# Folding camera drone: product brief

**Who needs it and why**
- Travelling photographers and small film crews want large-sensor aerial pictures from a foldable camera quadcopter that fits a shoulder bag.
- It is a premium product. Picture, flight time and mass come before cost.

**Volume and maker**
- 300,000 a year.
- We make moulded and die-cast electronic goods in volume, and fit our own circuit boards.
- Skilled hands are scarce: no lay-up work, and no filing to fit.

**Size and mass**
- Take-off mass below 900 g (European class C1).
- Folded, without propellers: within 250 x 115 x 105 mm.

**Flight**
- Hovers for 40 minutes on one charge in still air.
- Usable level thrust at least twice the weight.
- Survives a hard landing of 15 N upward on any one landing point.
- Senses obstacles on all sides, above and below.

**Camera**
- 20 MP, four-thirds sensor.
- Looks from straight down to 30 degrees above the horizon while the aircraft leans up to 30 degrees any way.
- Rotor vibration must not show in the picture.
- Stays at least 10 mm off flat ground, at any of those viewing angles.

**Handling**
- Unfolds by hand and stays open in flight.
- The battery changes by hand and can't go in the wrong way up.
- Propellers change by hand and can't go on the wrong motor.
- A workshop can replace one broken arm.

**Connections**
- USB-C charging in the aircraft, from a 65 W, 20 V charger.
- microSD card, reached without tools.

**Environment**
- Outdoors in dry weather, -10 to 40 °C.

## Design

# From brief to design

## What 900 g and 40 minutes demand
I size for 895 g. Four pouch cells in series, each 3.85 V and 5 Ah, hold 77 Wh and weigh 4 × 74 = 296 g. Forty minutes then allows 115 W.

That points to large, slow propellers, since induced power in hover falls as diameter grows. I choose about 238 mm. With 200 mm, if 90 W of the 115 W goes to the rotors, they need 90 × 238/200 = 107 W. The total becomes 132 W and the flight 35 minutes.

The structural cases are 7.3 N of full thrust per rotor and 15 N up through one foot.

## Folding long arms into a narrow bag
The front rotors stand 337 mm apart and the rear ones 253 mm. Front and rear tips pass about 14 mm apart in plan, with the front motors 15 mm higher.

If all four arms swung level along the flanks, a 24 mm motor pod would lie beside an 11 mm beam on each side: 58 + 2 × 35 = 128 mm, over the 115 mm limit. So only the front arms swing level along the flanks, through 111 degrees. The rear arms go first, through 172 degrees, and lie upside down below them, beside the lower hull.

The battery fills a tunnel through the hull. The satellite antenna needs the roof, and the downward sensors and heat sink need the belly. The pack therefore slides out at the tail. The camera hangs in the nose, with tall legs under the front motors to keep it off the ground.

## Hinges that flight holds open
Each front fold axis is parallel to its rotor shaft, so thrust can't fold the arm. Motor torque can, 0.12 N m at peak, and air drag adds to it at speed. A spring presses a notched steel cam onto a ridge on the hinge shaft. At about 30 N/mm and 1.64 mm of squeeze it gives 49 N, and 49 N × 3.5 mm × tan 55° = 0.24 N m before friction. The ramps stay loaded at both ends, so the arm rests against its stop without rattling.

On a rear arm, thrust pushes toward the open stop. The landing load is worse: 15 N × 119 mm = 1.8 N m, and the spring adds its 0.24. At 5.25 mm radius that is about 390 N on 2.7 mm² of die-cast aluminium, about 144 MPa against a yield near 160. That leaves a tenth, and only if the lug bears on its whole face.

A front landing puts 15 N × 131 mm = 2.0 N m across two journals 10.3 mm apart, or about 190 N on each. The hollow stem, 4.96 mm outside and 3.6 mm inside, sees about 200 MPa, against a yield of roughly 300 for annealed 16MnCr5; the sintered stem's own yield is still to be measured. Diametral play of 0.04 mm lets the motor move about ±0.6 mm.

Shafts are metal-injection moulded in 16MnCr5. Their cams are case-hardened and their journals ground, while the stem stays soft so that it can be flared. Housings are A380, with both bores reamed.

## Arms as closed boxes
Carbon tubes would be light, but they need bonded fittings and hand work. Each arm is instead two PA6-GF30 mouldings with 1.1 mm walls, welded ultrasonically. Landing stress in the beam is only of the order of 10 MPa. The upper shell includes the motor pod and is pulled along the motor's axis. A rear shaft sits in a closed eye of the lower shell, so the removable root cover carries no flight load.

## Rotors and propellers
An 800 rpm/V outrunner gives 0.012 N m/A, so 10 A gives the 0.12 N m that full thrust takes. It drives the propeller directly. Two 683 bearings carry the shaft.

Three hooks on the hub drop through windows in the motor bell, twist, and are held up in detents by a spring of about 6 N. Drive torque holds each hook against its window's end. The two hands have windows at different radii, and ribs on the hooks pass only their own. Blades and hubs are moulded PA6-GF30. The bells are turned from 6061-T6, because they carry both the magnet ring and the shaft.

## Keeping the picture still
Two axes would leave every yaw twitch in the picture, so I use three: pan, roll, tilt. Tilt needs -90 - 30 = -120 degrees and 30 + 30 = 60; its stops lie at -135 and +100. Roll has 45 degrees each way and pan 27.

The direct-drive motors are rated at 0.007 N m. One millimetre of imbalance in some 108 g of moving links costs 0.0011 N m. The gimbal's frames and the camera's shell are die-cast in magnesium AZ91D; in A380 they would weigh about 20 g more. Each motor has two MR85 bearings, and the tilt axis has a third, floating one on its idle side.

Four hollow silicone dampers carry the gimbal. I estimate its bounce at 32 Hz, well under the 75 Hz of a 4,500 rpm hover. A catch pin through each damper keeps the gimbal on if the silicone tears.

## Hull, heat and sensing
A ribbed PA6-GF30 frame carries everything; PC-ABS covers close it. The belly is a magnesium AZ91D casting with fins. In A380 it would weigh 9 g more; magnesium conducts heat a quarter less well, which costs about 4 K at the processor. The 6 W processor sits over its pedestal with 1.1 mm of putty between: 6 W × 1.3 K/W = 8 K. A small blower moves air to outlets at the tail.

Four fisheye cameras look out from the corners, two look up and two down. Cast brackets hold the corner and upward ones, with peg holes drilled in one jig so that they stay aligned.

## A battery with only one way in
The pack's socket and latches lie 1.9 mm below its middle. Upside down, the latches lie 3.8 mm too high for their notches, so they meet the hull and stop the pack. Two sprung latches hold it, with faces raked 15 degrees so that a pull draws them in. The cells have 2.2 mm in which to swell. The case is welded flame-retardant PC-ABS, so a worn pack is changed whole.

## Tools and bought parts
At 300,000 a year every shell earns a mould and every metal bracket a die, and nothing is laid up or filed to fit. Slides form what the main pull can't, such as the battery's mouth, hinge eyes and ports. Stators, magnet rings, bearings, cells, camera modules, fan, antennas and connectors are bought.

## Wires through moving joints
Each arm's three phase wires, two lamp wires and antenna cable pass through the hinge shaft's 3.6 mm bore, pinched in moulded forks on both sides. Gimbal wires pass the gimbal's hollow shafts. The satellite board has nine-way plugs for its six wires, so it can't be swapped with the gimbal's six-way link.

## Assembly and repair
Arms are built complete with their motors. They go into the bare frame with their hinges, followed by the gimbal, battery plug, deck and boards. Lower shell, belly and top cover close the hull.

To change an arm, the workshop opens the covers, unsolders five wires, unplugs the antenna and undoes the hinge: three screws in front, two at the rear. A front arm also has a screw into its hinge shaft. For a rear arm the processor board must come out first, since it covers the hinge screws.

## Check against the brief
- **Below 900 g: missed.** Pieces add up to about 883 g and wires to 24 g, estimates still to be weighed. That counts the 29 g which magnesium saves in the belly plate, the gimbal's frames and the camera's shell, at a higher cost. Before release at least 12 g more must come out, through lighter cells for the same 77 Wh: 71 g each instead of 74, or 271 Wh/kg. Such cells have yet to be found and weighed, and they cost more too.
- **40 minutes: missed at that mass.** 77 Wh / 115 W gives 40 minutes at 895 g, but 907 g brings it to about 39.5, with no reserve. Before release it must come back to 895 g, which restores the 40 minutes only if hovering then draws no more than 115 W. That is to be measured, and there is still no reserve.
- **Folded size: met by layout,** about 235 x 101 x 92 mm against 250 x 115 x 105.
- **Thrust: met.** The mass centre lies about 28 mm ahead of the rotors' middle, so the front pair carries 61%. Level thrust is limited to 2 × 7.3 / 0.61 = 24 N, or 2.7 times 907 g. The front motors will run warmer.
- **Hard landing: not yet shown;** the rear stop is the tightest place. Its lug must grow taller before release, unless a load test clears it as drawn.
- **Obstacle sensing:** views all round are met by layout, with four 200-degree lenses set 90 degrees apart; detection is to be tested.
- **Camera: met,** 20 MP on 17.3 x 13 mm, which is four-thirds. Vibration is to be tested.
- **Viewing angles: to be tested.** The stops leave room for all of them, but at 60 degrees up from the hull its nose lies at the very edge of the picture.
- **Ground clearance: open,** about 12 mm at the worst viewing angle against 10. Hinge play can take 0.6 mm of that and the dampers' sag 0.2 mm, before the arms bend. Their bending must be worked out, and the front legs lengthened if less than 10 mm is left.
- **Unfolds by hand: met.** Over the ridge the spring gives 30 N/mm × 2.2 mm × 3.5 mm × tan 55° = 0.33 N m, 2 to 3 N at the motor before friction.
- **Stays open: met in hover,** 0.24 against 0.12 N m in front; thrust closes the rear stop. Fast flight, where drag adds to the torque, is to be tested.
- **Battery, propellers and arm repair: met,** though a rear blade that stops across the tail must be turned aside before the battery slides out.
- **USB-C and microSD: met,** 20 V × 3.25 A = 65 W, behind a flap with a nail notch.
- **-10 to 40 °C: to be tested,** cold cells above all.
- **Cost: not costed.**

One more weak spot: a bent front arm may let its blades touch the hull, and a blade that breaks there can drop the aircraft on someone. The blades pass the hull at about 11 mm; with arms 8 mm shorter it would be only about 4 mm. Before release bending tests must show whether 11 mm is enough. If it isn't, the arms must grow again: the folded length has 15 mm to spare, but mass and hinge load will grow.

The model that follows still has the 74 g cells.

design.py (build123d, millimetres) builds the pieces and their assembly, and ends with product, the parts list, where each made piece names the folder of its shop programs. Its other words: bodies: what moves as one, the first standing still; joins: how the copies of a body hold; joints: a tree, each at 0 in the pose drawn; stops: copies that meet at the end of a range; followers: pushed along until they touch; springs: their two ends; order: each copy with the way it comes from, and how far; show: about six seconds of the product at work; yearly: how many are made in a year; spec: the ratings, loads, sizes and flows of such a product; drives: what moves each axis; tools: tool points with their payload; balances: it walks, flies, swims or balances; harnesses: wires and cables with their ends, holds and runs, cut to length; tolerances: datums, sizes and fits that matter, by piece. Part 1 of 4:

FILE: design.py
"""The nose points to -x, the left side is -y."""

import math
from functools import cache

from build123d import *


SIDES = (-1, 1)  # left, right
UP, DOWN, FORE, AFT = (0, 0, 1), (0, 0, -1), (-1, 0, 0), (1, 0, 0)
WALL = 1.1
CAST_WALL = 1.2
CORNER_R, RIB_ROOT_R = WALL / 2, 0.4  # inside corners of the mouldings
SHUT_OFF, CAST_DRAFT = 3, 2  # degrees: where steel shuts on steel; fins, seats and holes of a die casting
PRESS, BORE_STOCK, GRIND_STOCK, TAP_DEPTH, LEAD_IN = 0.03, 0.3, 0.1, 3, 0.4
DIRECTOR_WIDTH, DIRECTOR_HEIGHT = 0.45, 0.35  # the ridge that melts in an ultrasonic weld, drawn as moulded
GLUE_PLAY, JOURNAL_PLAY = 0.02, 0.005  # bearings are bonded into their seats; the gimbal's slide on their shafts (g6)
PILOT_D, PILOT_DEPTH, CLEAR_D, BOSS_D, HEAD_ROOM_D = 1.4, 4.8, 2.0, 3.8, 3.8  # for 1.7 mm thread-forming screws

# Hull. Outlines are the right half, nose to tail: x, y, corner radius.
SEAM_Z, SEAM_SLOPE = 84.3, 1.6  # frame to top cover, falling toward the tail
SPLIT_Z, BELLY_TOP, BELLY_Z = 41.5, 31, 26.5
FLOOR_Z, DECK_Z, CEILING_Z, NOTCH_Z = 46.4, 79.3, 85, 75.3  # undersides
FLOOR_TOP, DECK_TOP = FLOOR_Z + WALL, DECK_Z + WALL
TORSO = [
    (SPLIT_Z, [(-79.5, 28, 0.5), (42, 28, 14), (50, 25.2, 0.6)]),
    (60, [(-86.5, 28.6, 0.5), (42, 28.6, 14), (50.3, 25.5, 0.6)]),
    ("seam", [(-88, 29.5, 0.5), (42, 29.5, 14), (50.7, 25.9, 0.6)]),
]
HEAD = [
    (66, [(-98, 20, 3), (-99, 29, 3), (-96, 38.5, 3), (-81, 42, 30), (-68, 42, 6), (-54, 25, 1.5)]),
    (70, [(-111, 19, 3), (-113, 28, 3), (-107, 39, 3), (-81, 44.6, 30), (-66.5, 44.6, 6), (-49, 25, 1.5)]),
    (79, [(-130, 17, 3), (-132, 25.5, 3), (-123, 38.6, 3), (-81, 45.7, 30), (-65.5, 45.7, 6), (-44, 25.5, 1.5)]),
    ("seam", [(-135.5, 16, 8), (-138, 26.5, 3), (-126, 39, 3), (-81, 46, 30), (-65, 46, 6), (-43.5, 26, 1.5)]),
]
TAIL_FLARE = [
    (71, [(29, 26.5, 1.5), (40, 27, 2), (47.5, 23, 1.5)]),
    (77, [(21, 27, 1.5), (39.5, 35, 2), (51, 24.6, 1.5)]),
    ("seam", [(10, 27.5, 1.5), (39.5, 37.5, 2), (52, 25, 1.5)]),
]
COVER_BAND = [  # heights above the seam
    (0, [*HEAD[-1][1][:5], (-47.3, 29.5, 3), (15.9, 29.5, 6), *TAIL_FLARE[-1][1][1:]]),
    (8, [(-132.5, 14, 8), (-134, 24.5, 4), (-123.5, 35.5, 5), (-82, 41, 30), (-67, 41, 8), (-48, 25.5, 8), (17, 25, 10), (38, 31, 4), (48, 22, 3)]),
    (16, [(-124, 10, 8), (-125, 19, 4), (-117.5, 27, 6), (-84, 29, 30), (-71, 29, 10), (-50, 17, 12), (18, 16, 12), (33, 19, 4), (39, 14, 3)]),
]
ROOF = [(-145, 96.5), (-120, 99.9), (-95, 101.2), (-70, 101.3), (-45, 100.1), (-20, 97.8), (5, 95.1), (30, 93), (55, 91.6)]  # x, z on the centre line
ROOF_HALF, ROOF_DROP = 50, 4.2
GIMBAL_BAY = [(-150, 17, 0), (-126, 18.3, 4), (-113, 26.6, 4), (-78, 26.6, 2)]  # at the split
ARM_NOTCH = [(-86, 29.2, 0), (-40, 29.2, 0), (-40, 60, 0), (-88, 60, 0)]
SHELF_TO_BAY = [(-85.5, 21.5, 0), (-80.8, 21.5, 0), (-80.8, 29.2, 0)]  # inside, the shelf over that notch reaches the gimbal's bay
LOWER_SHELL = [
    (BELLY_TOP, [(-76.5, 26.3, 3), (39, 26.3, 14), (48.5, 21.5, 4)]),
    (34, [(-77.6, 27.7, 2), (41.5, 27.7, 14), (49.7, 24.2, 3)]),
    (SPLIT_Z, [(-78, 28, 1.5), (42, 28, 14), (50, 25.2, 1.5)]),
]
BELLY = [
    (BELLY_Z, [(-67, 16, 2), (-63, 19.5, 4), (35, 21, 6), (40.5, 16.5, 3)]),
    (BELLY_TOP - 1, [(-73, 22, 2), (-67, 25.8, 4), (37, 25.8, 10), (47.8, 19.5, 3)]),
    (BELLY_TOP, [(-73.2, 22.1, 2), (-67.1, 26, 4), (37.1, 26, 10), (48, 19.6, 3)]),
]
SHOULDER = [(-80.5, 46.5, 0), (-59, 47.5, 0), (-53.2, 59.4, 0), (-85, 60.8, 0)]  # x, z on the flank
SHOULDER_TIP, SHOULDER_Y = [(-79.8, 56, 0), (-68, 56, 0), (-66.7, 58.7, 0), (-82, 59.1, 0)], 44
SHOULDER_SCREW, SHOULDER_SEAT = (-72, 53.2), 29.8  # x, z; y
TOP_VENTS, TOP_VENT = (-3, 3, 9), [(-2.6, 23.4, 0.5), (0.8, 23.4, 0.5), (3.6, 27.6, 0.5), (0.2, 27.6, 0.5)]
TOP_WINDOW = [(11.5, 19, 3), (35, 23, 3), (41.5, 17, 3)]
WINDOW_GATE, GATE_RELIEF_D = (32, 0), 3  # the window's gate is on its underside, and the vestige stands free in a hole of the cover
INTAKE_PITCH, INTAKE_COUNT = 4, 7
FRAME_RIBS = (-58, -33, -24, 17)
HINGE_RIBS_Y = (26.8, 28.9)  # inboard ends of a front hinge's ribs; the forward one bears on the wall of the gimbal's bay
CABLE_SLOTS = [(-69, -59.4), (-56, -45), (-22, -10), (5, 15), (18.5, 22.5)]  # x from, to
HINGE_WINDOW = [(38, 15.6, 1), (47, 15.6, 1), (47, 24.4, 1), (42, 26.3, 1), (33.5, 26.3, 1), (33.5, 22, 1)]  # in the floor, over a rear hinge
DECK_SCREWS = [(x, s * 25.9) for x in (-41, 1) for s in SIDES]
COVER_FRONT_SCREWS, COVER_FRONT_Z = [(-93, s * 33) for s in SIDES], 84
COVER_REAR_SCREWS, COVER_REAR_Z = [(15, s * 15.5) for s in SIDES], 89.5

# Belly
BELLY_SCREWS = [(x, s * y) for x, y in ((-68.5, 19), (-26, 23), (25.5, 23)) for s in SIDES]
DOWN_LENSES, LAMP_X, RANGE_X = (-32.5, 12), -53, 31.5
PANE_LENGTH, PANE_WIDTH, PANE_Z = 22.6, 10.2, 25.7
FIN_PITCH, FIN_WIDTH, FIN_HEIGHT = 2.8, 1.2, 0.9
OUTLET_X, OUTLET_COUNT = 43.1, 12
PAD_X, PAD_Y, PAD_Z, PAD_SIZE = 24, 17.3, 24.6, (21, 4.6, 1.5)

# Vision cameras: centre of the pod's face on the seam, and heading
FRONT_LENS, REAR_LENS = (-133.5, 32.5, 135), (46.5, 31.5, 45)
POD_SWELLS = (10, 10, 8.7, 8.7)
LENS_D, LENS_LENGTH, FLAT_LENS_HEIGHT = 12.4, 12, 8
SENSOR_BLOCK, LENS_PEGS, LENS_PEG_D, LENS_TAB = 7.2, [(s * 2, 0) for s in SIDES], 1.2, 1.4  # two pegs locate each camera
UP_LENSES = [(22.5, s * 8) for s in SIDES]
FRONT_BRACKET_Z, FRONT_BRACKET_SCREWS = 90.6, [(-118.5, s * 15.5) for s in SIDES]
REAR_BRACKET_Z, REAR_BRACKET_SCREWS = 83.8, [(25, s * 20.5) for s in SIDES]

# Boards: x from, x to, half width, underside, thickness
CORE_BOARD, CORE_SCREWS = (-66, 38, 17, 34.5, 1.2), [(-43, -6), (-43, 6), (22.3, 0)]
POWER_BOARD, POWER_SCREWS = (-39, 12, 22.5, 83.4, 1.2), [(-35.5, -9), (-35.5, 9), (8.5, -7), (8.5, 7)]
SATELLITE_BOARD, SATELLITE_SCREWS = (-67, -40, 18.5, 90, 1.0), [(x, s * 14.5) for x in (-61.5, -44) for s in SIDES]
GIMBAL_BOARD, GIMBAL_SCREWS = (-97, -69, 22, 90.3, 1.0), [(-93.5, -17), (-93.5, 17)]
PORT_BOARD, PORT_SCREWS = (26.9, 44.3, 17, 83.5, 1.0), [(33.4, -4.2), (33.4, -14)]
FAN_X, FAN_SIZE, FAN_TOP, FAN_HEIGHT, FAN_SCREWS = -61.5, 25, 42.4, 5, [(-10, -10), (10, 10)]
LAMP_BOARD = [(-3, -4.5, 1), (9.5, -4.5, 1), (9.5, 4.5, 1), (-3, 4.5, 1)]
PROCESSOR_X, PROCESSOR_HEIGHT, THERMAL_PAD, PEDESTAL_Z, PATCH_X = -10, 1.2, 1.5, 32.2, -53.5
CORE_RESTS, CORE_REST_D = [(PROCESSOR_X + 1, s * 7.8) for s in SIDES], 2.4
SENSOR_BOARD, GROMMET_NECK, GROMMET_BORE, SOCKET_INSET, COAX_SOCKET_HEIGHT = (19.6, 10.7), 3.2, 2.3, 3.2, 1.25
MOTOR_DRIVES_X, POWER_LINK_X, PORT_LINK_X, USB_Y, CARD_Y = (-28, 2), -13, 4, -7, 8.2

# The nets of each link between boards, from pin 1 on
ARM_LINK = ["U", "LAMP", "V", "GND", "W"]
POWER_LINK = ["VSYS", "VSYS", "GND", "GND", "ESC_COMMAND", "ESC_REPLY", "PACK_SDA", "PACK_SCL"]
GIMBAL_LINK = ["+5V", "+5V", "GND", "GND", "GIMBAL_COMMAND", "GIMBAL_REPLY"]
SATELLITE_LINK = ["+3V3", "GND", "GNSS_COMMAND", "GNSS_REPLY", "NAV_SDA", "NAV_SCL"]
SATELLITE_SOCKET = [*SATELLITE_LINK, None, None, None]  # nine ways, a count that no other plug has, so it can't be swapped with a gimbal's
PORT_LINK = ["VBUS", "GND", "USB_DP", "USB_DM", "+3V3", "GND", "SD_D2", "SD_D3", "SD_CMD", "SD_CLK", "SD_D0", "SD_D1", "NAV_SDA", "NAV_SCL"]
CAMERA_LINK = ["+5V", "GND", "IMU_SDA", "IMU_SCL"]
FAN_LINK, CHARGE_LINK = ["+5V", "FAN_RETURN"], ["VBUS", "GND"]
BUTTON_LINK, GAUGE_LINK = ["BOOT", "BUTTON", "+3V3"], ["GAUGE1", "GAUGE2", "GAUGE3", "GAUGE4"]
COAX_SOCKETS = {  # on the core board: net, x, side
    "J6": ("ANTENNA1_COAX", -44.5, -1), "J7": ("ANTENNA2_COAX", -44.5, 1), "J8": ("VISION1_COAX", -50, -1), "J9": ("VISION2_COAX", -50, 1),
    "J10": ("VISION3_COAX", 21, -1), "J11": ("VISION4_COAX", 21, 1), "J12": ("UP1_COAX", 15.5, -1), "J13": ("UP2_COAX", 15.5, 1),
    "J14": ("ANTENNA3_COAX", 4, -1), "J15": ("ANTENNA4_COAX", -8, 1), "J16": ("VIDEO_COAX", -39, -1),
}


def motor_link(axis):
    return [f"{axis}_U", f"{axis}_V", f"{axis}_W", "+3V3", "GND", f"{axis}_SIN", f"{axis}_COS"]


# Port flap
FLAP_X, FLAP_Z, FLAP_HALF, FLAP_OPEN, FLAP_PIN_DEPTH = 47.5, 89.7, 16.5, 185, 2.5
FLAP_LENGTH, FLAP_PAD_DROP, NAIL_NOTCH, USB_OVERMOULD = FLAP_Z - DECK_TOP - 0.3, 4, (10, 1.5), 12.35
PORT_WALL_X, FLAP_PAD = 44.6, (34.2, 4, 1.5)
PORT_RECESS = [(PORT_WALL_X - 0.1, 19.4, 0), (49.2, 19.4, 0), (54, 23.6, 0), (60, 23.6, 0)]

# Battery
PACK = [(-71, 23.3, 2), (52.5, 23.3, 3), (56.5, 18, 4)]
PACK_Z, PACK_WALL = 61.5, 0.9
PACK_DEPTHS = {-1: 13.7, 1: 17.5}  # tray, lid: latches and socket lie below the middle, so a pack that is upside down stops on the hull
PACK_MIDDLE = (PACK_DEPTHS[1] - PACK_DEPTHS[-1]) / 2
CELL_SIZE, CELL_X, PACK_BOARD_X = (106, 44, 6.8), -9.7, -65
CELL_PAD, CELL_PAD_X = (8, 38, 1.5), 46  # the pads hold the stack's ends; its middle has 2.2 mm (8%) to swell
CELL_SILL, CELL_SILL_HEIGHT = (PACK_BOARD_X + 1, CELL_X - CELL_SIZE[0] / 2 - 0.2), 3  # x from, to; it ends short of the tabs
LATCH_HALF_HEIGHT, LATCH_TRAVEL, LATCH_X, LATCH_SEAT_Y, LATCH_BACK_Y = 6, 1.5, 48.2, 10.8, 20.8
CATCH_X, LATCH_PIN_D = 30.5, 2.5
CATCH = [(CATCH_X, 26.3, 0), (CATCH_X + 1.8, 26.3, 0), (CATCH_X + 1.8, 30, 0), (CATCH_X + 1, 30, 0)]  # raked 15 degrees, so that a pull draws the hook in
PLUG_X, PLUG_SCREW_Y, CONTACTS, CONTACT_PITCH = -73.8, 17, 10, 2.2  # four blades a pole, two for data
SOCKET_WIDTH = CONTACTS * CONTACT_PITCH + 2.4
SWITCH_X, SWITCH_TRAVEL, CELL_TAB_PITCH = 51.4, 0.25, 22
PACK_BOARD = [(-21.5, -14.3, 1), (21.5, -14.3, 1), (21.5, 14.3, 1), (-21.5, 14.3, 1)]
GAUGE_BOARD = (18, 12, 0.8)
LATCH_SPRING = {"wire": 0.4, "outer": 3.6, "active_coils": 8, "free_length": 13, "fitted_length": LATCH_BACK_Y - LATCH_SEAT_Y}

# Arms
FRONT_MOTOR, REAR_MOTOR = (-125.9, 168.3, 47.05), (123, 126.5, 32)  # middle of the right motors' feet
MOTOR_CANT, REAR_MOTOR_LEAN = 6, 2
FRONT_HINGE, FRONT_FOLD = (-73.5, 37.2, 74), 111
REAR_HINGE, REAR_SWEEP, REAR_FOLD, REAR_ROOT = (35, 35.5, SPLIT_Z), 23, 172, 4.5
FRONT_ROOT_D, FRONT_ROOT_HEIGHT, REAR_ROOT_D = 13.4, 13.4, 15
POD_D, POD_HEIGHT, POD_DECK = 24.2, 11.5, 1.5
FRONT_BEAM = [(0, 11.6, 12.6), (12, 12.8, 12.8), (120, 10.6, 10.6), (129, 11.8, 10.2), (136, 16, 9.4)]  # along, width, height
REAR_BEAM = [(-1, 7, 9), (4, 12.4, 14), (104, 10.8, 10.2), (113, 11.8, 9.8), (120, 16, 8.4)]
FRONT_BEAM_LEAN, REAR_BEAM_LEAN = 5, 11.3
ARM_RIBS = (34, 60, 98)
FORK_SLOT, FRONT_ARM_FORK, REAR_ARM_FORK = 2.55, (45, 0, 3.6), (45, 0, 3.9)  # grips of each arm's wires on both sides of its hinge
FRONT_HULL_FORK, FRONT_HULL_WAY, REAR_HULL_FORK = (-55, 31.4, 83), (0.73, -0.68, 0), (29.5, 6.5, 42.1)
ROOT_COVER_X, ROOT_SCREW, ROOT_BOSS_Z, ROOT_SCREW_Z = 20, (7, -2.4), 3.3, 4.4
ROOT_CHEEK_Y, ROOT_CHEEK_TOP, ROOT_LAP_X = 3.1, 4.6, 31
ARM_BUFFER_X, ROOT_GUSSET = 114, [(-2.2, -3.85, 0.4), (4.4, -6.55, 0.5), (4.9, -2, 0.5), (-1.2, -2, 0.4)]
LEG = [(-13, 2, 16, 15.5, 6), (-20, 1.2, 14, 14, 5), (-47.4, -5.1, 7.8, 8.3, 2.7)]  # z, centre, length, width, radius
FOOT = [(-12.5, 2.5, 15, 14, 5.5), (-16, 2.6, 13.6, 12.6, 5), (-22, 2.6, 11.6, 10.6, 4)]
LEG_BOWL, FOOT_BOWL, LEG_DRAW, BLISTER_X = 5, 2.8, 7.5, 106
LEG_SCREWS = [(0.5, s * 9.6) for s in SIDES]
LAMP_BOARD_Z, ANTENNA_LENGTH = -7, 26
LEG_ANTENNA = Pos(-7.2, 0, -43.2) * Rot(0, 6.7, 0)  # lies on the leg's inboard wall

# Hinge cartridge, along its axis from the arm's root face
CAM_D, CAM_FLATS, CAM_HEAD, CAM_FACE, CAM_RISE, CAM_RAMP = 8.9, 6.6, 5.5, 4.5, 1.0, 55
HINGE_BORE, HINGE_BORE_END, SPRING_BORE, HINGE_PLAY = 9, 8, 8.4, 0.04  # two ground journals run greased in two reamed bores
TANG_END, ARM_SCREW_R, ARM_SCREW_Z = -10.6, 3.1, -11.9  # a front shaft reaches on into the arm's lower shell, and is screwed to it
ROOT_PIN, ROOT_PIN_Z, ROOT_PIN_DEPTH = (1.5, 4), -3.1, 1  # a dowel, captive under the root cover, locks a rear shaft in its arm
CAM_PRELOAD = 4  # degrees of ramp that are left at each stop
CAM_REST = CAM_D / 2 * math.sin(math.radians(CAM_PRELOAD)) * math.tan(math.radians(CAM_RAMP))
STEM_D, STEM_BORE, SLIDER_HEIGHT, SLIDER_KEY = 5, 3.6, 2.2, (10.8, 2, 1.4)
LUG_ANGLE, LUG_R, LUG_TOP = 45, 6, 2.4
HINGE_END_ROOM = 0.3  # to the cast faces over the lug, and over the slider's keys at full lift
SHIM, HOUSING_ROOF, HOUSING_TOP, HOUSING_D = 0.5, 13, 14.5, 11.8
SHIM_SIZE = (12, CAM_D + 0.1, SHIM - 0.1)
HINGE_SPRING_Z = CAM_FACE + CAM_REST + SLIDER_HEIGHT
HINGE_SPRING = {"wire": 1.2, "outer": 8, "active_coils": 2, "free_length": 7.5, "fitted_length": round(HOUSING_ROOF - HINGE_SPRING_Z, 2)}
FRONT_EAR_Z, FRONT_EAR, FRONT_EARS = 81.5, 2.4, [(FRONT_HINGE[0] + x, y) for x, y in ((-10, 37.5), (10, 37.5), (0, 26.6))]
REAR_EARS, REAR_EAR = [(16.9, 8.4), (13.6, 13.6)], 3  # forward, inboard; thickness

# Rotor motor and propeller, along the shaft from the motor's foot
MOTOR_D, MOTOR_HEIGHT, BELL_UNDERSIDE, BASE_HEIGHT = 24, 17, 15.8, 2.9
BASE_SPOKE, CLIP_WAY, CLIP_SLIDE = 2.6, 60, 5  # the clip slides in through a notch in the base's foot
STATOR_D, STATOR_BORE, STATOR_Z, STATOR_STACK = 20, 9, 4.1, 8
MOTOR_BEARINGS, CLIP_TOP, MOTOR_SCREW_R, SHAFT_D = (1.6, 9.2), 1.3, 7.5, 3
MOTOR_SEAT_R = (7 + GLUE_PLAY) / 2
BELL_WINDOWS, BELL_WINDOW, HOOK_R, HUB_PUSH = (30, 150, 270), 60, (5.8, 7.6), 0.6
BELL_WINDOW_R = {1: (3.8, 8.6), -1: (4.8, 9.6)}  # by hand of rotation: the ribs on a propeller's hooks pass only its own motor's windows
HOOK_RIB_R = {1: (4, 6), -1: (7.4, 9.4)}
SPRING_SPIGOT = (4.1, 1)  # the spring's end coil is pressed over it
BELL_HUB_R, BELL_POCKET_R, BELL_SPIGOT_R, BELL_SHOULDER, DETENT_D, DETENT_DEPTH = 3.2, 10.2, 11.38, 14, 3, 0.5
HUB_Z, BLADE_Z, BLADE_EYE, HUB_CAP_Z, HUB_TOP, BLADE_PIVOT = 20.7, 22.3, 2.6, 25, 26.3, 9.5
BLADE = [  # radius, chord, leading edge, angle, thickness, rise; 135 mm pitch from 70 outward
    (12, 6.4, 3.2, 0, 2.3, 0.15), (18, 8.5, 4, 8, 2.4, 0.5), (26, 17.5, 7, 16, 2.2, 0.6), (36, 23.5, 9, 18, 2.0, 0.6),
    (50, 24, 9.2, 18, 1.8, 1.3), (70, 20.5, 7.8, 17, 1.6, 2.4), (90, 16.5, 5.8, 13.4, 1.45, 3.5),
    (105, 13, 3.6, 11.6, 1.3, 4.3), (114, 9.5, 0.8, 10.7, 1.2, 4.7), (118.9, 4.5, -3.4, 10.2, 1.1, 4.7),
]
AIRFOIL = [(0.02, 0.56, 0.12), (0.1, 0.84, 0.03), (0.3, 1, 0), (0.6, 0.8, 0)]  # Clark Y: share of the chord, back and face as shares of the thickness
AIRFOIL_NOSE, BLADE_EDGE = 0.3, 0.3  # the nose's height as a share of the thickness; the trailing edge in mm
BLADE_TAIL, BLADE_WALL = 0.7, 0.88  # only the last 0.7 mm is thinner than filled nylon fills
PROPELLER_SPRING = {"wire": 0.5, "outer": 5, "active_coils": 2.5, "free_length": 6.5, "fitted_length": 4}
BLADE_FOLD, BLADE_POST_D = (-98, 130), 4
ROTOR_HEADINGS = (4, 45, 5, -60)  # front left, front right, rear left, rear right
ROTOR_HANDS = (-1, 1, 1, -1)  # 1 turns anticlockwise seen from above

# Gimbal
PAN_X, TILT_X, GIMBAL_Z, CAMERA_DIP = -117, -131, 38, 5
PAN_FACE, ROLL_FACE, TILT_FACE = 76.5, -95.5, 21  # faces that carry the magnet rings
RING_D, RING_BORE, RING_END, DUST_GAP, CAP_END, HUB_D = 23, 20, 8.4, 0.5, 14, 21.6
MAGNET_D, GIMBAL_SHAFT_D, GIMBAL_SHAFT_DEPTH, GIMBAL_BEARINGS, SENSOR_BOARD_Z = 19, 5, 2.8, (0.4, 5.4), 7.2
GIMBAL_SEAT_R, GIMBAL_BEARING_WIDTH, WAVE_WASHER = (8 + GLUE_PLAY) / 2, 2.5, (7.9, 6.7, 0.4)
PAN_RANGE, ROLL_RANGE, TILT_RANGE = 27, 45, (-135, 100)
PAN_STOP_X, ROLL_STOP_Y, TILT_LUG_ANGLE = 15, 12.4, 20
PLATE_Z, PLATE_THICKNESS = 78, 1.3
DAMPERS, DAMPER_EAR = [(x, s * y) for x, y in ((-128.7, 12.4), (-100, 19.5)) for s in SIDES], 4  # far enough apart that the gimbal sways clear of the hull
DAMPER_D, DAMPER_NECK, DAMPER_WALL, DAMPER_HEAD = 7.4, 5.4, 0.6, 1
CATCH_PIN_D, CATCH_WASHER, CATCH_TOP = 2.6, (7, 1.7, 0.4), CEILING_Z + WALL + DAMPER_HEAD + 1.5
PAN_ARM = [(PAN_X - 9.5, 70.2, 1), (PAN_X - 3, 68.3, 3), (-93.5, 68.3, 3), (-93.5, 44, 0), (-81.8, 44, 0), (-81.8, 75, 7), (PAN_X - 9.5, 75, 1)]  # x, z
PAN_ARM_HALF, PAN_COVER_SCREWS = 6.5, [(PAN_X - 7, 71.7), (-91.3, 57)]
FORK = [(-125, 21.6, 0), (-106.5, 21.6, 2), (-103.5, 17, 3)], [(-96.4, 19.5, 5), (-110.5, 34.7, 6), (-125, 34.7, 0)]  # inner, outer edge
FORK_HALF, FORK_COVER_SCREWS, ARM_COVER = 7.5, [(-114, s * 23.8) for s in SIDES], 1.0
CAMERA = [  # x, half width, bottom, top, radius
    (-12, 20.7, -22, 21.5, 7), (4, 20.4, -21.7, 21.2, 7), (10, 20.1, -21.3, 20.9, 7), (15, 19.6, -19.8, 19.9, 7), (19, 18.2, -16.6, 17.4, 7), (21.5, 16, -12, 14, 6),
]
BEZEL = [(-12, 20.7, -22, 21.5, 7), (-18, 20.3, -19.2, 21.1, 7), (-19, 19.4, -18, 20.2, 6.4)]
GIMBAL_SHAFT_BORE, LEAD_WINDOW, LEAD_WINDOW_R, GLASS_D = 4, 70, 7.5, 28
SPREADER = [(-11, -8, 3), (11, -8, 3), (11, 9, 3), (-11, 9, 3)]
CAMERA_SCREWS, SPREADER_X = [(s * 8, 2) for s in SIDES], 15  # y, z


def polar(radius, angle):
    return radius * math.cos(math.radians(angle)), radius * math.sin(math.radians(angle))


def on_side(side, *points):
    return [[x, side * y, z] for x, y, z in points]


def sided(plane, side):
    """A plane of the right side, or its twin on the left."""
    origin, x_dir, z_dir = (Vector(v.X, side * v.Y, v.Z) for v in (plane.origin, plane.x_dir, plane.z_dir))
    return Plane(origin, x_dir, z_dir)


def facing(origin, axis, toward):
    """A plane square to the axis, with its x as near to toward as can be."""
    axis, toward = Vector(axis).normalized(), Vector(toward)
    return Plane(Vector(origin), toward - axis * toward.dot(axis), axis)


def within(outer, plane):
    """The plane in the coordinates of another."""
    return Plane(outer.location.inverse() * plane.location)


def shifted(plane, place):
    return Plane(plane.location * place)


SEAM = Plane(Pos(0, 0, SEAM_Z) * Rot(0, SEAM_SLOPE, 0))
FLANK = Plane.XZ  # x and z as drawn, its normal to the left
LENS_PLANES = [
    sided(shifted(SEAM, Pos(x, y) * Rot(0, 0, heading) * Plane.YZ.location), s) for x, y, heading in (FRONT_LENS, REAR_LENS) for s in SIDES
]

FRONT_AXIS = Vector(0, *polar(1, 90 - MOTOR_CANT))
FRONT_ARM = facing(FRONT_HINGE, FRONT_AXIS, Vector(FRONT_MOTOR) - FRONT_HINGE)
FRONT_POD = Plane(FRONT_MOTOR, FRONT_ARM.x_dir, FRONT_AXIS)
FRONT_PIVOT = facing(FRONT_HINGE, FRONT_AXIS, (0, -1, 0))
FRONT_ROOT_MIDDLE = FRONT_ARM.offset(-FRONT_ROOT_HEIGHT / 2).origin
FRONT_RUN = FRONT_POD.offset(-POD_HEIGHT / 2).origin - FRONT_ROOT_MIDDLE
FRONT_PARTING = Plane(FRONT_ROOT_MIDDLE, FRONT_RUN, FRONT_RUN.cross(FRONT_ARM.y_dir))

REAR_AXIS = Vector(*polar(1, 90 + REAR_SWEEP))
REAR_POD = facing(REAR_MOTOR, FRONT_AXIS.rotate(Axis.Y, -REAR_MOTOR_LEAN), Vector(REAR_MOTOR) - REAR_HINGE)
REAR_RUN = REAR_POD.offset(-POD_HEIGHT / 2).origin - REAR_HINGE
REAR_ARM = Plane(REAR_HINGE, REAR_RUN, REAR_RUN.cross(REAR_AXIS))
REAR_PIVOT = facing(Vector(REAR_HINGE) - REAR_AXIS * REAR_ROOT, -REAR_AXIS, (-1, 0, 0))

ARM_ANTENNA = facing((93, 3.78, 1.4), (-1, 0.008, 0), (0, *polar(1, REAR_BEAM_LEAN))).location  # lies on the beam's side wall

# Front left, front right, rear left, rear right
PODS = [sided(plane, s) for plane in (FRONT_POD, REAR_POD) for s in SIDES]
PIVOTS = [sided(plane, s) for plane in (FRONT_PIVOT, REAR_PIVOT) for s in SIDES]
ANTENNAS = [*(shifted(pod, LEG_ANTENNA) for pod in PODS[:2]), *(shifted(sided(REAR_ARM, s), ARM_ANTENNA) for s in SIDES)]
FOLDS = (FRONT_FOLD, FRONT_FOLD, REAR_FOLD, REAR_FOLD)
CAMS = [shifted(pivot, Rot(0, 0, s * fold / 2)) for pivot, s, fold in zip(PIVOTS, SIDES * 2, FOLDS)]
ARM_SCREW_TURN = CAMS[1].x_dir.get_angle(-FRONT_ARM.x_dir)
ROOT_PINS = [facing(cam.from_local_coords((ROOT_PIN_DEPTH - CAM_FLATS / 2, 0, ROOT_PIN_Z)), sided(REAR_ARM, s).z_dir, AFT) for cam, s in zip(CAMS[2:], SIDES)]
ROTORS = [facing(pod.origin, pod.z_dir, polar(1, heading)) for pod, heading in zip(PODS, ROTOR_HEADINGS)]
BLADES = [[shifted(rotor, Rot(0, 0, turn) * Pos(BLADE_PIVOT, 0, BLADE_Z)) for turn in (0, 180)] for rotor in ROTORS]

CAMERA_PLANE = Plane(Pos(TILT_X, 0, GIMBAL_Z) * Rot(0, -CAMERA_DIP, 0))
PAN_MOTOR = Plane((PAN_X, 0, PAN_FACE), (0, -1, 0), (0, 0, 1))  # x points to where the wires leave
ROLL_MOTOR = Plane((ROLL_FACE, 0, GIMBAL_Z), (0, 0, 1), (1, 0, 0))
TILT_MOTOR = Plane((TILT_X, TILT_FACE, GIMBAL_Z), (1, 0, 0), (0, 1, 0))
TILT_IDLER = sided(TILT_MOTOR, -1)
PACK_BOARD_PLANE = Plane((PACK_BOARD_X, 0, PACK_Z + PACK_MIDDLE), (0, -1, 0), FORE)
GAUGE_BOARD_PLANE = Plane((SWITCH_X - GAUGE_BOARD[2], 0, PACK_Z), (0, 1, 0), AFT)
GIMBAL_MOTORS = [PAN_MOTOR, ROLL_MOTOR, TILT_MOTOR]
GIMBAL_PIVOTS = [*GIMBAL_MOTORS, TILT_IDLER]


# Outlines and drafted features


def whole(half):
    return [*half, *((x, -y, r) for x, y, r in reversed(half))]


def oblong(x0, x1, y0, y1, radius=0):
    return [(x0, y0, radius), (x1, y0, radius), (x1, y1, radius), (x0, y1, radius)]


def flipped(corners, side):
    return [(x, side * y, r) for x, y, r in corners]


def bends(corners):
    """Each corner with its radius, and the directions into it and out of it."""
    points = [Vector(x, y) for x, y, _ in corners]
    for k, point in enumerate(points):
        yield point, corners[k][2], (point - points[k - 1]).normalized(), (points[(k + 1) % len(points)] - point).normalized()


def inset(corners, depth):
    """The outline moved inward."""
    hand = math.copysign(1, sum(a[0] * b[1] - a[1] * b[0] for a, b in zip(corners, [*corners[1:], corners[0]])))
    moved = []
    for point, radius, into, out in bends(corners):
        point += Vector(0, 0, hand).cross(into + out) * (depth / (1 + into.dot(out)))
        convex = math.copysign(1, hand * into.cross(out).Z)
        moved.append((point.X, point.Y, radius and max(radius - convex * depth, 0.3)))
    return moved


def outline(corners, z=0, plane=Plane.XY):
    """A closed wire through corners (x, y, radius)."""
    runs = []
    for point, radius, into, out in bends(corners):
        half = math.radians(into.get_angle(out)) / 2
        if radius:
            reach, sag = radius * math.tan(half), radius * (1 / math.cos(half) - 1)
            runs.append([point - into * reach, point + (out - into).normalized() * sag, point + out * reach])
        else:
            runs.append([point])
    runs = [[plane.from_local_coords((p.X, p.Y, z)) for p in run] for run in runs]
    edges = []
    for run, following in zip(runs, [*runs[1:], runs[0]]):
        edges += [Edge.make_three_point_arc(*run)] if len(run) == 3 else []
        edges.append(Edge.make_line(run[-1], following[0]))
    return Wire(edges)


def shape_of(corners):
    face = Face(outline(corners))
    return face if face.normal_at().Z > 0 else Face(outline(corners[::-1]))


def slab(corners, z0, z1, draft=1.0, plane=Plane.XY):
    """An outline drawn from z0 to z1, narrowing by the draft."""
    if not draft:
        return Solid.extrude(Face(outline(corners, z0, plane)), plane.z_dir * (z1 - z0))
    far = inset(corners, abs(z1 - z0) * math.tan(math.radians(draft)))
    return Solid.make_loft([outline(corners, z0, plane), outline(far, z1, plane)], ruled=True)


def turned(profile, plane=Plane.XY, start=0, angle=360):
    """A profile (radius, z) revolved about the plane's normal."""
    wire = Wire.make_polygon([plane.from_local_coords((*polar(r, start), z)) for r, z in profile])
    return Solid.revolve(Face(wire), angle, Axis(plane.origin, plane.z_dir))


def peg(at, diameter, z0, z1, draft=1.0, plane=Plane.XY):
    """A round boss or core pin with this diameter at z0, narrowing toward z1; a negative draft widens it."""
    far = diameter / 2 - abs(z1 - z0) * math.tan(math.radians(draft))
    return turned([(0, z0), (diameter / 2, z0), (far, z1), (0, z1)], shifted(plane, Pos(*at)))


def sector(r0, r1, z0, z1, middle, angle):
    return turned([(r0, z0), (r1, z0), (r1, z1), (r0, z1)], start=middle - angle / 2, angle=angle)


def bosses(places, tip, root, diameter=BOSS_D):
    return [peg(at, diameter, tip, root, -1 if abs(tip - root) < 25 else -0.6) for at in places]


def pilots(places, mouth, way, depth=PILOT_DEPTH):
    return [peg(at, PILOT_D, mouth, mouth + way * depth, 0.7) for at in places]


def wire_fork(at, along, pull, depth):
    """Two prongs on a saddle, which pinch a bundle between them."""
    plane, half = facing(at, pull, along), FORK_SLOT / 2
    prongs = [slab(flipped(oblong(-0.6, 0.6, half, half + 1.1), s), 2.6, -depth, -0.6, plane) for s in SIDES]
    return slab(oblong(-0.5, 0.5, -half - 0.5, half + 0.5), -half - 0.1, -depth, -0.6, plane) + prongs


def energy_director(start, end, plane=Plane.XY):
    """A ridge along a rim that is welded."""
    a, b = (plane.from_local_coords(at) for at in (start, end))
    half = DIRECTOR_WIDTH / 2
    section = [(-0.2, -half, 0), (0, -half, 0), (DIRECTOR_HEIGHT, 0, 0), (0, half, 0), (-0.2, half, 0)]
    return slab(section, 0, (b - a).length, 0, facing(a, b - a, plane.z_dir))


def beyond(plane, side=1, reach=400):
    """All that lies on one side of a plane."""
    return slab(oblong(-reach, reach, -reach, reach), 0, side * reach, 0, plane)


def cut(*tools):
    add(list(tools), mode=Mode.SUBTRACT)


def blend(*features, radius=CORNER_R):
    """Adds ribs or bosses, and rounds the corners in which they meet the walls and each other."""
    add(list(features))
    fillet(edges(Select.NEW), radius)


def round_corners(x, y, z, radius=CORNER_R):
    """Rounds the sharp inside corners that lie within these spans, on the right and on the left."""
    sides, notches = {}, []
    for face in faces():
        for edge in face.edges():
            sides.setdefault(edge, []).append(face)
    for edge, (first, *others) in sides.items():
        at = edge @ 0.5
        if others and all(low <= v <= high for v, (low, high) in zip((at.X, abs(at.Y), at.Z), (x, y, z))):
            a, b = first.normal_at(at), others[0].normal_at(at)
            if a.get_angle(b) > 50 and a.cross(b).dot(edge % 0.5) < 0:
                notches.append(edge)
    fillet(notches, radius)


def rooted(feature, z, into, radius=CORNER_R):
    """A rib or boss with a rounded root, for a level floor at z whose plastic lies on this side."""
    floor = beyond(Plane.XY.offset(z), into)
    body = floor + feature
    return body.fillet(radius, new_edges(floor, feature, combined=body)) - floor


def low_rib(start, end, width, z, tip, radius=CORNER_R):
    """A straight rib on a level floor at z, drafted, with rounded roots."""
    height, run = abs(tip - z), Vector(end) - Vector(start)
    root = width / 2 + height * math.tan(math.radians(0.6))
    section = whole([(-0.3, root + radius + 0.1, 0), (0, root + radius + 0.1, 0), (0, root, radius), (height, width / 2, 0)])
    return slab(section, 0, run.length, 0, facing((*start, z), run, (0, 0, tip - z)))


def rounded_at(room, z, radius=CORNER_R):
    """A pocket whose edges at this height are rounded."""
    return room.fillet(radius, room.edges().filter_by(Plane.XY).filter_by_position(Axis.Z, z - 0.01, z + 0.01))


def left_hand(right):
    with BuildPart() as left:
        add(right)
        mirror(about=Plane.XZ, mode=Mode.REPLACE)
    return left.part


# The hull's skin. With a wall, each function gives the room inside.


def tub(levels, wall=0.0):
    """A body through outlines at rising heights; its room is open at the top."""
    wires = []
    for k, (z, half) in enumerate(levels):
        corners, last = inset(whole(half), wall), k == len(levels) - 1
        z, plane = (0, SEAM) if z == "seam" else (z, Plane.XY)
        wires.append(outline(corners, z + wall * (0 if last else 0.7 if k else 1), plane))
        if last and wall:
            wires.append(outline(inset(corners, -0.2), z + 6, plane))
    return Solid.make_loft(wires, ruled=True)


def lens_pods(wall):
    """The cones round the four corner cameras."""
    face = [(0, 0.3 - wall), (7.1 - wall * 0.6, -wall), (7.9 - wall, -1 - wall * 0.6)]
    return [turned([*face, (swell - wall, -8.5), (6.5 - wall, -14.5), (0, -15)], plane, start=20) for plane, swell in zip(LENS_PLANES, POD_SWELLS)]


def lens_holes():
    return [turned([(0, 2), (LENS_D / 2 + 0.15, 2), (LENS_D / 2 + 0.15, -4), (0, -4)], plane, start=20) for plane in LENS_PLANES]


def gimbal_bay(wall):
    return rounded_at(slab(inset(whole(GIMBAL_BAY), -wall), SPLIT_Z - 0.5, CEILING_Z + wall), CEILING_Z + wall, CORNER_R + wall)


@cache
def frame_body(wall=0.0):
    notch = [*SHELF_TO_BAY, *ARM_NOTCH[1:]] if wall else ARM_NOTCH
    notches = [slab(inset(flipped(notch, s), -wall - 0.6), 62, NOTCH_Z + wall) for s in SIDES]
    torso = tub([(z, [*half, (x, y, radius + wall)]) for z, (*half, (x, y, radius)) in TORSO], wall)  # the tail's corners are as round inside as outside
    if wall:
        torso &= slab(oblong(wall - 80.3, 60, -40, 40), FLOOR_Z + wall, 100, -0.6)
    pods = [pod - beyond(SEAM.offset(3 if wall else 0)) for pod in lens_pods(wall)]
    return torso + (tub(HEAD, wall) - notches) + tub(TAIL_FLARE, wall) + pods - gimbal_bay(wall)


@cache
def under_roof(depth=0.0):
    """All that lies deeper than this under the crowned roof."""
    wires = []
    for x, z in ROOF:
        left, right = ((x, s * ROOF_HALF, z - depth - ROOF_DROP) for s in SIDES)
        sides = Wire.make_polygon([right, (x, ROOF_HALF, 70), (x, -ROOF_HALF, 70), left], close=False)
        wires.append(Wire([Edge.make_three_point_arc(left, (x, 0, z - depth), right), *sides.edges()]))
    return Solid.make_loft(wires)


@cache
def cover_body(wall=0.0):
    leans = ((1.05, 0.3), (0.8, 0.75), (0.5, 1))  # share of the wall inward and downward
    band = Solid.make_loft([outline(inset(whole(half), wall * a), h - wall * b, SEAM) for (h, half), (a, b) in zip(COVER_BAND, leans)])
    pods = [pod - beyond(SEAM.offset(-0.2 * wall), -1) for pod in lens_pods(wall)]
    return (band & under_roof(1.1 * wall)) + pods


def battery_mouth():
    return slab(oblong(33, 60, -23.7, 23.7), FLOOR_TOP, 95, -0.6)


def latch_notch():
    return slab(oblong(-40, 40, PACK_Z - LATCH_HALF_HEIGHT - 0.3, PACK_Z + LATCH_HALF_HEIGHT + 0.3), CATCH_X + 3.4, 90, -1, Plane.YZ)


def port_recess(depth=0.0):
    return slab(inset(whole(PORT_RECESS), depth), DECK_TOP, 96, -0.6 if depth else 0)


def rear_ear_places():
    return [tuple(pivot.from_local_coords((x, 0, z)))[:2] for pivot in PIVOTS[2:] for x, z in REAR_EARS]


def fan_screw_places():
    return [(FAN_X + x, y) for x, y in FAN_SCREWS]


def make_middle_frame():
    """The ribbed tub that carries everything."""
    under_floor = inset(whole(LOWER_SHELL[-1][1]), WALL)
    hanging = [  # bosses under the floor: places, tip
        (BELLY_SCREWS, BELLY_TOP + WALL),
        (CORE_SCREWS, CORE_BOARD[3] + CORE_BOARD[4]),
        (rear_ear_places(), SPLIT_Z + REAR_EAR / 2),
        (fan_screw_places(), FAN_TOP),
    ]
    (shoulder_x, shoulder_z), shelf, ears = SHOULDER_SCREW, NOTCH_Z + WALL, [(x, s * y) for x, y in FRONT_EARS for s in SIDES]
    standing = [  # bosses inside the tub: places, tip, the floor that they stand on
        ([(PLUG_X, s * PLUG_SCREW_Y) for s in SIDES], PACK_Z - 4, FLOOR_TOP),
        (ears[:4], FRONT_EAR_Z, shelf),
        (FRONT_BRACKET_SCREWS, FRONT_BRACKET_Z, CEILING_Z + WALL),
        (GIMBAL_SCREWS, GIMBAL_BOARD[3], CEILING_Z + WALL),
    ]
    with BuildPart() as frame:
        add(frame_body())
        cut(frame_body(WALL))
        cut(battery_mouth(), *lens_holes())
        cut(rounded_at(slab(under_floor, SPLIT_Z - 0.1, FLOOR_Z), FLOOR_Z))
        round_corners((-134, -127), (0, 19), (78, 87))  # nose, and the troughs beside the gimbal's bay
        round_corners((-98, -87), (26, 39), (HEAD[0][0] + 1, NOTCH_Z - 1), RIB_ROOT_R)
        round_corners((-87, -50), (28, 45), (NOTCH_Z - 0.1, NOTCH_Z + 0.1))  # under and over the front hinges' shelves
        round_corners((-87, -50), (30, 45), (shelf - 0.1, shelf + 0.1))
        # wall ribs guide the battery, two catches hold its latches, and four columns carry the deck
        ribs = [(oblong(x - 0.5, x + 0.5, 24.2, 31), DECK_Z) for x in FRAME_RIBS] + [(CATCH, PACK_Z + 6)]
        ribs += [(oblong(x - BOSS_D / 2, x + BOSS_D / 2, y - BOSS_D / 2, 33, 1.6), DECK_Z) for x, y in DECK_SCREWS[1::2]]
        # the front hinges' moments go into two ribs and a column, the rear ones' into two beams across the floor
        *sides, (x, y) = FRONT_EARS
        ribs.append(([(x - 7, 25.4, 0), (x - 2.4, 25.4, 1), (x - 1.4, y - 2.05, 1.5), (x + 2.05, y - 2.05, 1.9), (x + 2.05, 31, 0), (x - 7, 31, 0)], NOTCH_Z + 0.8))
        flanks, head = tub(TORSO, WALL / 2) - gimbal_bay(0.7 * WALL), tub(HEAD, WALL / 2)
        add([slab(flipped(plan, s), top, FLOOR_Z + 0.5, -0.6) & flanks for plan, top in ribs for s in SIDES])
        round_corners((-79, 49.1), (0, 28.5), (FLOOR_TOP - 0.1, 72), RIB_ROOT_R)
        for s in SIDES:
            add(rooted(slab(flipped(oblong(shoulder_x - 1.6, shoulder_x + 1.6, 23.4, 31), s), shoulder_z + 2.5, FLOOR_Z + 0.5, -0.6), FLOOR_TOP, -1) & flanks)
            add([rooted(slab(flipped(oblong(x - 0.7, x + 0.7, y, 47), s), FRONT_EAR_Z - 0.5, NOTCH_Z + 0.5, -0.6), shelf, -1) & head for (x, _), y in zip(sides, HINGE_RIBS_Y)])
            add([wire_fork(*on_side(s, FRONT_HULL_FORK, FRONT_HULL_WAY), UP, 7) & head, wire_fork(*on_side(s, REAR_HULL_FORK), FORE, DOWN, 4.8)])
        outlet = FAN_X + FAN_SIZE / 2  # a baffle keeps the fan's air from its own intake
        rest_x = CORE_RESTS[0][0]  # two posts on a beam back the core board at the processor
        beams = [(x, 1.6, y, SPLIT_Z + REAR_EAR / 2 + 0.3) for x, y in rear_ear_places()[2:]] + [(outlet - 0.5, 1, 20.5, FAN_TOP + 0.2), (rest_x, 1, 27.4, SPLIT_Z + 0.5)]
        add([low_rib((x, -half), (x, half), width, FLOOR_Z, tip) for x, width, half, tip in beams])
        add([rooted(post, FLOOR_Z, 1) for post in bosses(CORE_RESTS, sum(CORE_BOARD[3:]), FLOOR_Z + 0.5, CORE_REST_D)])
        with BuildSketch(Plane.XY.offset(FLOOR_TOP)):  # slide rails
            with Locations([(-11, s * 14) for s in SIDES]):
                SlotOverall(114, 2)
        extrude(amount=0.2)
        add([rooted(boss, FLOOR_Z, 1) for places, tip in hanging for boss in bosses(places, tip, FLOOR_Z + 0.5)])
        add([rooted(boss, floor, -1) for places, tip, floor in standing for boss in bosses(places, tip, floor - 0.6)])
        add(bosses(ears[4:], FRONT_EAR_Z, NOTCH_Z + 0.5))
        add([rooted(boss, HEAD[0][0] + WALL, -1) for boss in bosses(COVER_FRONT_SCREWS, COVER_FRONT_Z, HEAD[0][0] + 0.5, HEAD_ROOM_D + 2 * WALL)])
        cut(*(hole for places, tip in hanging for hole in pilots(places, tip, 1, min(5.4, FLOOR_TOP - 0.7 - tip))))
        cut(*(hole for places, tip, floor in standing for hole in pilots(places, tip, -1, min(5.2, tip - floor + 0.4))))
        cut(*pilots(DECK_SCREWS, DECK_Z, -1, 5.2), *pilots(ears[4:], FRONT_EAR_Z, -1, 5.2))
        cut(*bosses(COVER_FRONT_SCREWS, COVER_FRONT_Z - WALL, 60, HEAD_ROOM_D), *(peg(at, CLEAR_D, 80, 86, 0) for at in COVER_FRONT_SCREWS))
        cut(*(peg(SHOULDER_SCREW, PILOT_D, s * 24.4, s * 31, 0, FLANK) for s in SIDES), latch_notch())
        # seats of the hinge cartridges
        cut(*rear_cradles(), *pilots(rear_ear_places(), SPLIT_Z + REAR_EAR / 2, 1, 5))
        with BuildSketch(Plane.XY.offset(NOTCH_Z - 0.01)):
            for s in SIDES:
                with Locations((FRONT_HINGE[0], s * FRONT_HINGE[1])):
                    add(shape_of(flipped([(-7.8, -7.6, 6), (7.8, -7.6, 6), (7.8, 6.4, 6), (-7.8, 6.4, 6)], s)))
        extrude(amount=WALL + 0.5, mode=Mode.SUBTRACT)
        with BuildSketch(Plane.XY.offset(FLOOR_Z - 0.01)):  # cable ways and lightening windows
            for window in [*(oblong(x0, x1, 21.3, 26.3, 1) for x0, x1 in CABLE_SLOTS), HINGE_WINDOW]:
                for s in SIDES:
                    add(shape_of(flipped(window, s)))
            with Locations((-22, 0), (4, 0)):
                RectangleRounded(21, 20, 3)
        extrude(amount=WALL + 0.1, mode=Mode.SUBTRACT)
        with BuildSketch(Plane.XY.offset(CEILING_Z - 0.1)):  # pan motor and damper eyes
            with Locations((PAN_X, 0)):
                Circle(RING_D / 2 + 1.2)
            with Locations(DAMPERS):
                Circle(DAMPER_NECK / 2)
        extrude(amount=WALL + 0.2, mode=Mode.SUBTRACT)
        cut(*intake_slots(SPLIT_Z - 1, FLOOR_Z - 1.5))
    return frame.part


def intake_slots(z0, z1):
    """Air enters behind the gimbal."""
    places = [(k - (INTAKE_COUNT - 1) / 2) * INTAKE_PITCH for k in range(INTAKE_COUNT)]
    return [slab(oblong(-80, -75, y - 1.35, y + 1.35), z0, z1, 3) for y in places]

def make_top_cover():
    recess = whole(TOP_WINDOW)
    with BuildPart() as cover:
        add(cover_body())
        cut(cover_body(WALL))
        cut(*lens_holes())
        blend((slab(inset(recess, -WALL), 96, 86) & under_roof(0.5)) - under_roof(2 * WALL))
        blend(*(boss & cover_body(WALL / 2) for boss in bosses(COVER_FRONT_SCREWS, COVER_FRONT_Z + 4, 102)))
        add([peg(at, BOSS_D, COVER_FRONT_Z + 4, COVER_FRONT_Z, 0.6) for at in COVER_FRONT_SCREWS])
        blend(*(boss & under_roof(1.5) for boss in bosses(COVER_REAR_SCREWS, COVER_REAR_Z, 96, HEAD_ROOM_D + 2)))
        for x, z in ((-104, 96.7), (-35, 96.4), (-10, 93.5)):  # roof ribs
            blend(slab(oblong(x - 0.6, x + 0.6, -40, 40), z, 103, -1) & cover_body(WALL / 2))
        cut(slab(recess, 86, 96, -1) - under_roof(WALL))
        cut(port_recess())
        cut(*bosses(COVER_REAR_SCREWS, COVER_REAR_Z + WALL, 96, HEAD_ROOM_D), *pilots(COVER_FRONT_SCREWS, COVER_FRONT_Z, 1))
        with BuildSketch(Plane.XY.offset(86)):
            with Locations(UP_LENSES):
                Circle(LENS_D / 2 + 0.3)
            with Locations(COVER_REAR_SCREWS):
                Circle(CLEAR_D / 2)
            with Locations(WINDOW_GATE):
                Circle(GATE_RELIEF_D / 2)
        extrude(amount=10, mode=Mode.SUBTRACT)
        cut(*top_vents())
    return cover.part


def top_vents():
    return [slab([(x + u, s * v, r) for u, v, r in TOP_VENT], 85, 96, -1) for x in TOP_VENTS for s in SIDES]


def make_top_window():
    """The glossy panel round the upward cameras, which hides two screws."""
    with BuildPart() as window:
        add((slab(whole(TOP_WINDOW), 86, 96, 0) & under_roof()) - under_roof(WALL))
        with BuildSketch(Plane.XY.offset(86)):
            with Locations(UP_LENSES):
                Circle(LENS_D / 2 + 0.2)
        extrude(amount=10, mode=Mode.SUBTRACT)
    return window.part


def rear_cradles(lean=0.0):
    """Seats of the rear hinges; in the mould their end faces lean by so much, where they shut on the other half."""
    collar, barrel = REAR_ROOT_D / 2 + 0.1, HOUSING_D / 2 + 0.1
    return [turned([(0, -1 - 3 * lean), (collar, -1), (collar, 8.2), (barrel, 8.2 + lean), (barrel, 11), (0, 11 + 3 * lean)], pivot) for pivot in PIVOTS[2:]]


def make_lower_shell():
    with BuildPart() as shell:
        add(tub(LOWER_SHELL))
        cut(rounded_at(tub(LOWER_SHELL, WALL), BELLY_TOP + WALL))
        for x in (-71, -36, 2):  # tabs that find the frame's skirt
            for s in SIDES:
                add(slab(flipped(oblong(x - 0.5, x + 0.5, 25.2, 26.7), s), SPLIT_Z + 1.5, BELLY_TOP + 1, -0.6))
                add(slab(flipped(oblong(x - 0.5, x + 0.5, 26, 27.2), s), SPLIT_Z - 0.2, 33.6, -0.6))
        with BuildSketch(Plane.XY.offset(BELLY_TOP)):
            add(shape_of(inset(whole(BELLY[-1][1]), 1.6)))
            for x, y in BELLY_SCREWS:
                with Locations((x, y + math.copysign(3, y))):
                    SlotOverall(11, 5, rotation=90, mode=Mode.SUBTRACT)
            with Locations(BELLY_SCREWS):
                Circle(CLEAR_D / 2 + 0.1)
        extrude(amount=WALL + 0.1, mode=Mode.SUBTRACT)
        cut(*rear_cradles(), *intake_slots(SPLIT_Z + 1, 36))
    return shell.part


def belly_openings():
    """For the lamp, the divided rangefinder, the cameras and the screws; all widen inward."""
    x, y = PANE_WIDTH / 2 - 0.9, PANE_LENGTH / 2 - 0.9
    half = [(RANGE_X - x, 1.2, 0), (RANGE_X + x, 1.2, 0), (RANGE_X + x, y, x - 0.1), (RANGE_X - x, y, x - 0.1)]
    windows = [oblong(LAMP_X - x, LAMP_X + x, -y, y, x - 0.1), *(flipped(half, s) for s in SIDES)]
    return [
        *(slab(window, PANE_Z + 1, BELLY_TOP, -CAST_DRAFT) for window in windows),
        *(peg((at, 0), LENS_D + 0.8, BELLY_Z - FIN_HEIGHT, BELLY_TOP, -CAST_DRAFT) for at in DOWN_LENSES),
        *(peg(at, CLEAR_D + 0.2, BELLY_TOP - CAST_WALL, BELLY_TOP + 1, -CAST_DRAFT) for at in BELLY_SCREWS),
    ]


def air_outlets():
    places = [(k - (OUTLET_COUNT - 1) / 2) * FIN_PITCH for k in range(OUTLET_COUNT)]
    return [slab(oblong(OUTLET_X - 2.5, OUTLET_X + 2.5, y - 0.7, y + 0.7, 0.6), BELLY_Z - 0.1, BELLY_TOP + 1, -CAST_DRAFT) for y in places]


def make_belly_heat_sink():
    panes, lenses = [(LAMP_X, 0), (RANGE_X, 0)], [(x, 0) for x in DOWN_LENSES]
    with BuildPart() as plate:
        add(tub(BELLY))
        cut(tub(BELLY, CAST_WALL))
        with BuildSketch(Plane.XY.offset(BELLY_Z)) as fins:
            with Locations((-13, 0)), GridLocations(0, FIN_PITCH, 1, 9):
                SlotOverall(103, FIN_WIDTH)
            with Locations([(-26, s * k * FIN_PITCH) for s in SIDES for k in (5, 6)]):
                SlotOverall(72, FIN_WIDTH)
        extrude(fins.sketch, FIN_HEIGHT, DOWN, taper=CAST_DRAFT)
        with BuildSketch(Plane.XY.offset(BELLY_Z)) as rims:
            with Locations(lenses):
                Circle(8.7)
            with Locations(panes):
                SlotOverall(PANE_LENGTH + 2.8, PANE_WIDTH + 2.8, rotation=90)
        extrude(rims.sketch, FIN_HEIGHT, DOWN, taper=CAST_DRAFT)
        length, width, _ = PAD_SIZE
        pad = oblong(PAD_X - length / 2, PAD_X + length / 2, PAD_Y - width / 2, PAD_Y + width / 2, 1.5)
        add([slab(inset(flipped(pad, s), -0.3), PAD_Z, BELLY_Z + 0.3, -12) for s in SIDES])
        add(slab(oblong(PROCESSOR_X - 6.5, PROCESSOR_X + 6.5, -6.5, 6.5, 1.5), PEDESTAL_Z, BELLY_Z + 0.5, -3))  # pedestal under the processor
        add([peg(at, HEAD_ROOM_D + 2.2, BELLY_TOP, BELLY_Z, -3) & tub(BELLY, 0.3) for at in BELLY_SCREWS])
        cut(*(peg(at, HEAD_ROOM_D, BELLY_TOP - CAST_WALL, BELLY_Z - 1, -3) for at in BELLY_SCREWS))
        with BuildSketch(Plane.XY.offset(PANE_Z + 1)) as seats:
            with Locations(panes):
                SlotOverall(PANE_LENGTH + 0.3, PANE_WIDTH + 0.3, rotation=90)
            with Locations(panes[1]):
                Rectangle(12, 1.1, mode=Mode.SUBTRACT)
        extrude(seats.sketch, 2, DOWN, taper=-CAST_DRAFT, mode=Mode.SUBTRACT)
        cut(*belly_openings(), *air_outlets())
    return plate.part


def make_belly_pad():
    length, width, thickness = PAD_SIZE
    with BuildPart() as pad:
        with BuildSketch():
            RectangleRounded(length, width, 1.5)
        extrude(amount=thickness)
    return pad.part


def make_lamp_window():
    with BuildPart() as pane:
        with BuildSketch():
            SlotOverall(PANE_LENGTH, PANE_WIDTH, rotation=90)
        extrude(amount=1)
    return pane.part


def make_rangefinder_window():
    with BuildPart() as pane:
        with BuildSketch():
            SlotOverall(PANE_LENGTH, PANE_WIDTH, rotation=90)
        extrude(amount=1)
        split(bisect_by=Plane.ZX.offset(0.7))
    return pane.part


def shoulder_body(wall=0.0):
    """The wedge under a front arm's root."""
    along = 1 - wall / 6
    far = [tuple(a + (b - a) * along for a, b in zip(root, tip)) for root, tip in zip(SHOULDER, SHOULDER_TIP)]
    ends = ((SHOULDER, 27.5), (far, 27.5 + (SHOULDER_Y - 27.5) * along))
    wedge = Solid.make_loft([outline(inset(corners, wall * 1.4), -y, FLANK) for corners, y in ends], ruled=True)
    return wedge if wall else wedge.fillet(0.9, [edge for edge in wedge.edges() if edge.center().Y > 30])


def flank_plane():
    (z0, low), (z1, high) = TORSO[:2]
    return Plane((0, low[0][1], z0), (1, 0, 0), (0, z1 - z0, low[0][1] - high[0][1]))


@cache
def make_hinge_cover_right():
    with BuildPart() as cover:
        add(shoulder_body())
        cut(shoulder_body(WALL))
        add(peg(SHOULDER_SCREW, HEAD_ROOM_D + 2, -27.6, -SHOULDER_Y, -1, FLANK) & shoulder_body(WALL / 2))
        cut(peg(SHOULDER_SCREW, HEAD_ROOM_D, -SHOULDER_SEAT, -SHOULDER_Y, -1, FLANK), peg(SHOULDER_SCREW, CLEAR_D, -27, -31, 0, FLANK))
        split(bisect_by=flank_plane())
    return cover.part


def make_hinge_cover_left():
    return left_hand(make_hinge_cover_right())


def port_openings():
    """Windows for the USB-C plug (8.3 x 2.6) and the microSD card (11 x 1)."""
    top = PORT_BOARD[3] + PORT_BOARD[4]
    windows = [oblong(y - half, y + half, top - 0.3, top + height, 0.4) for y, half, height in ((USB_Y, 4.8, 3.6), (CARD_Y, 6.4, 2.2))]
    return [slab(window, PORT_WALL_X, 75, -0.6, Plane.YZ) for window in windows]
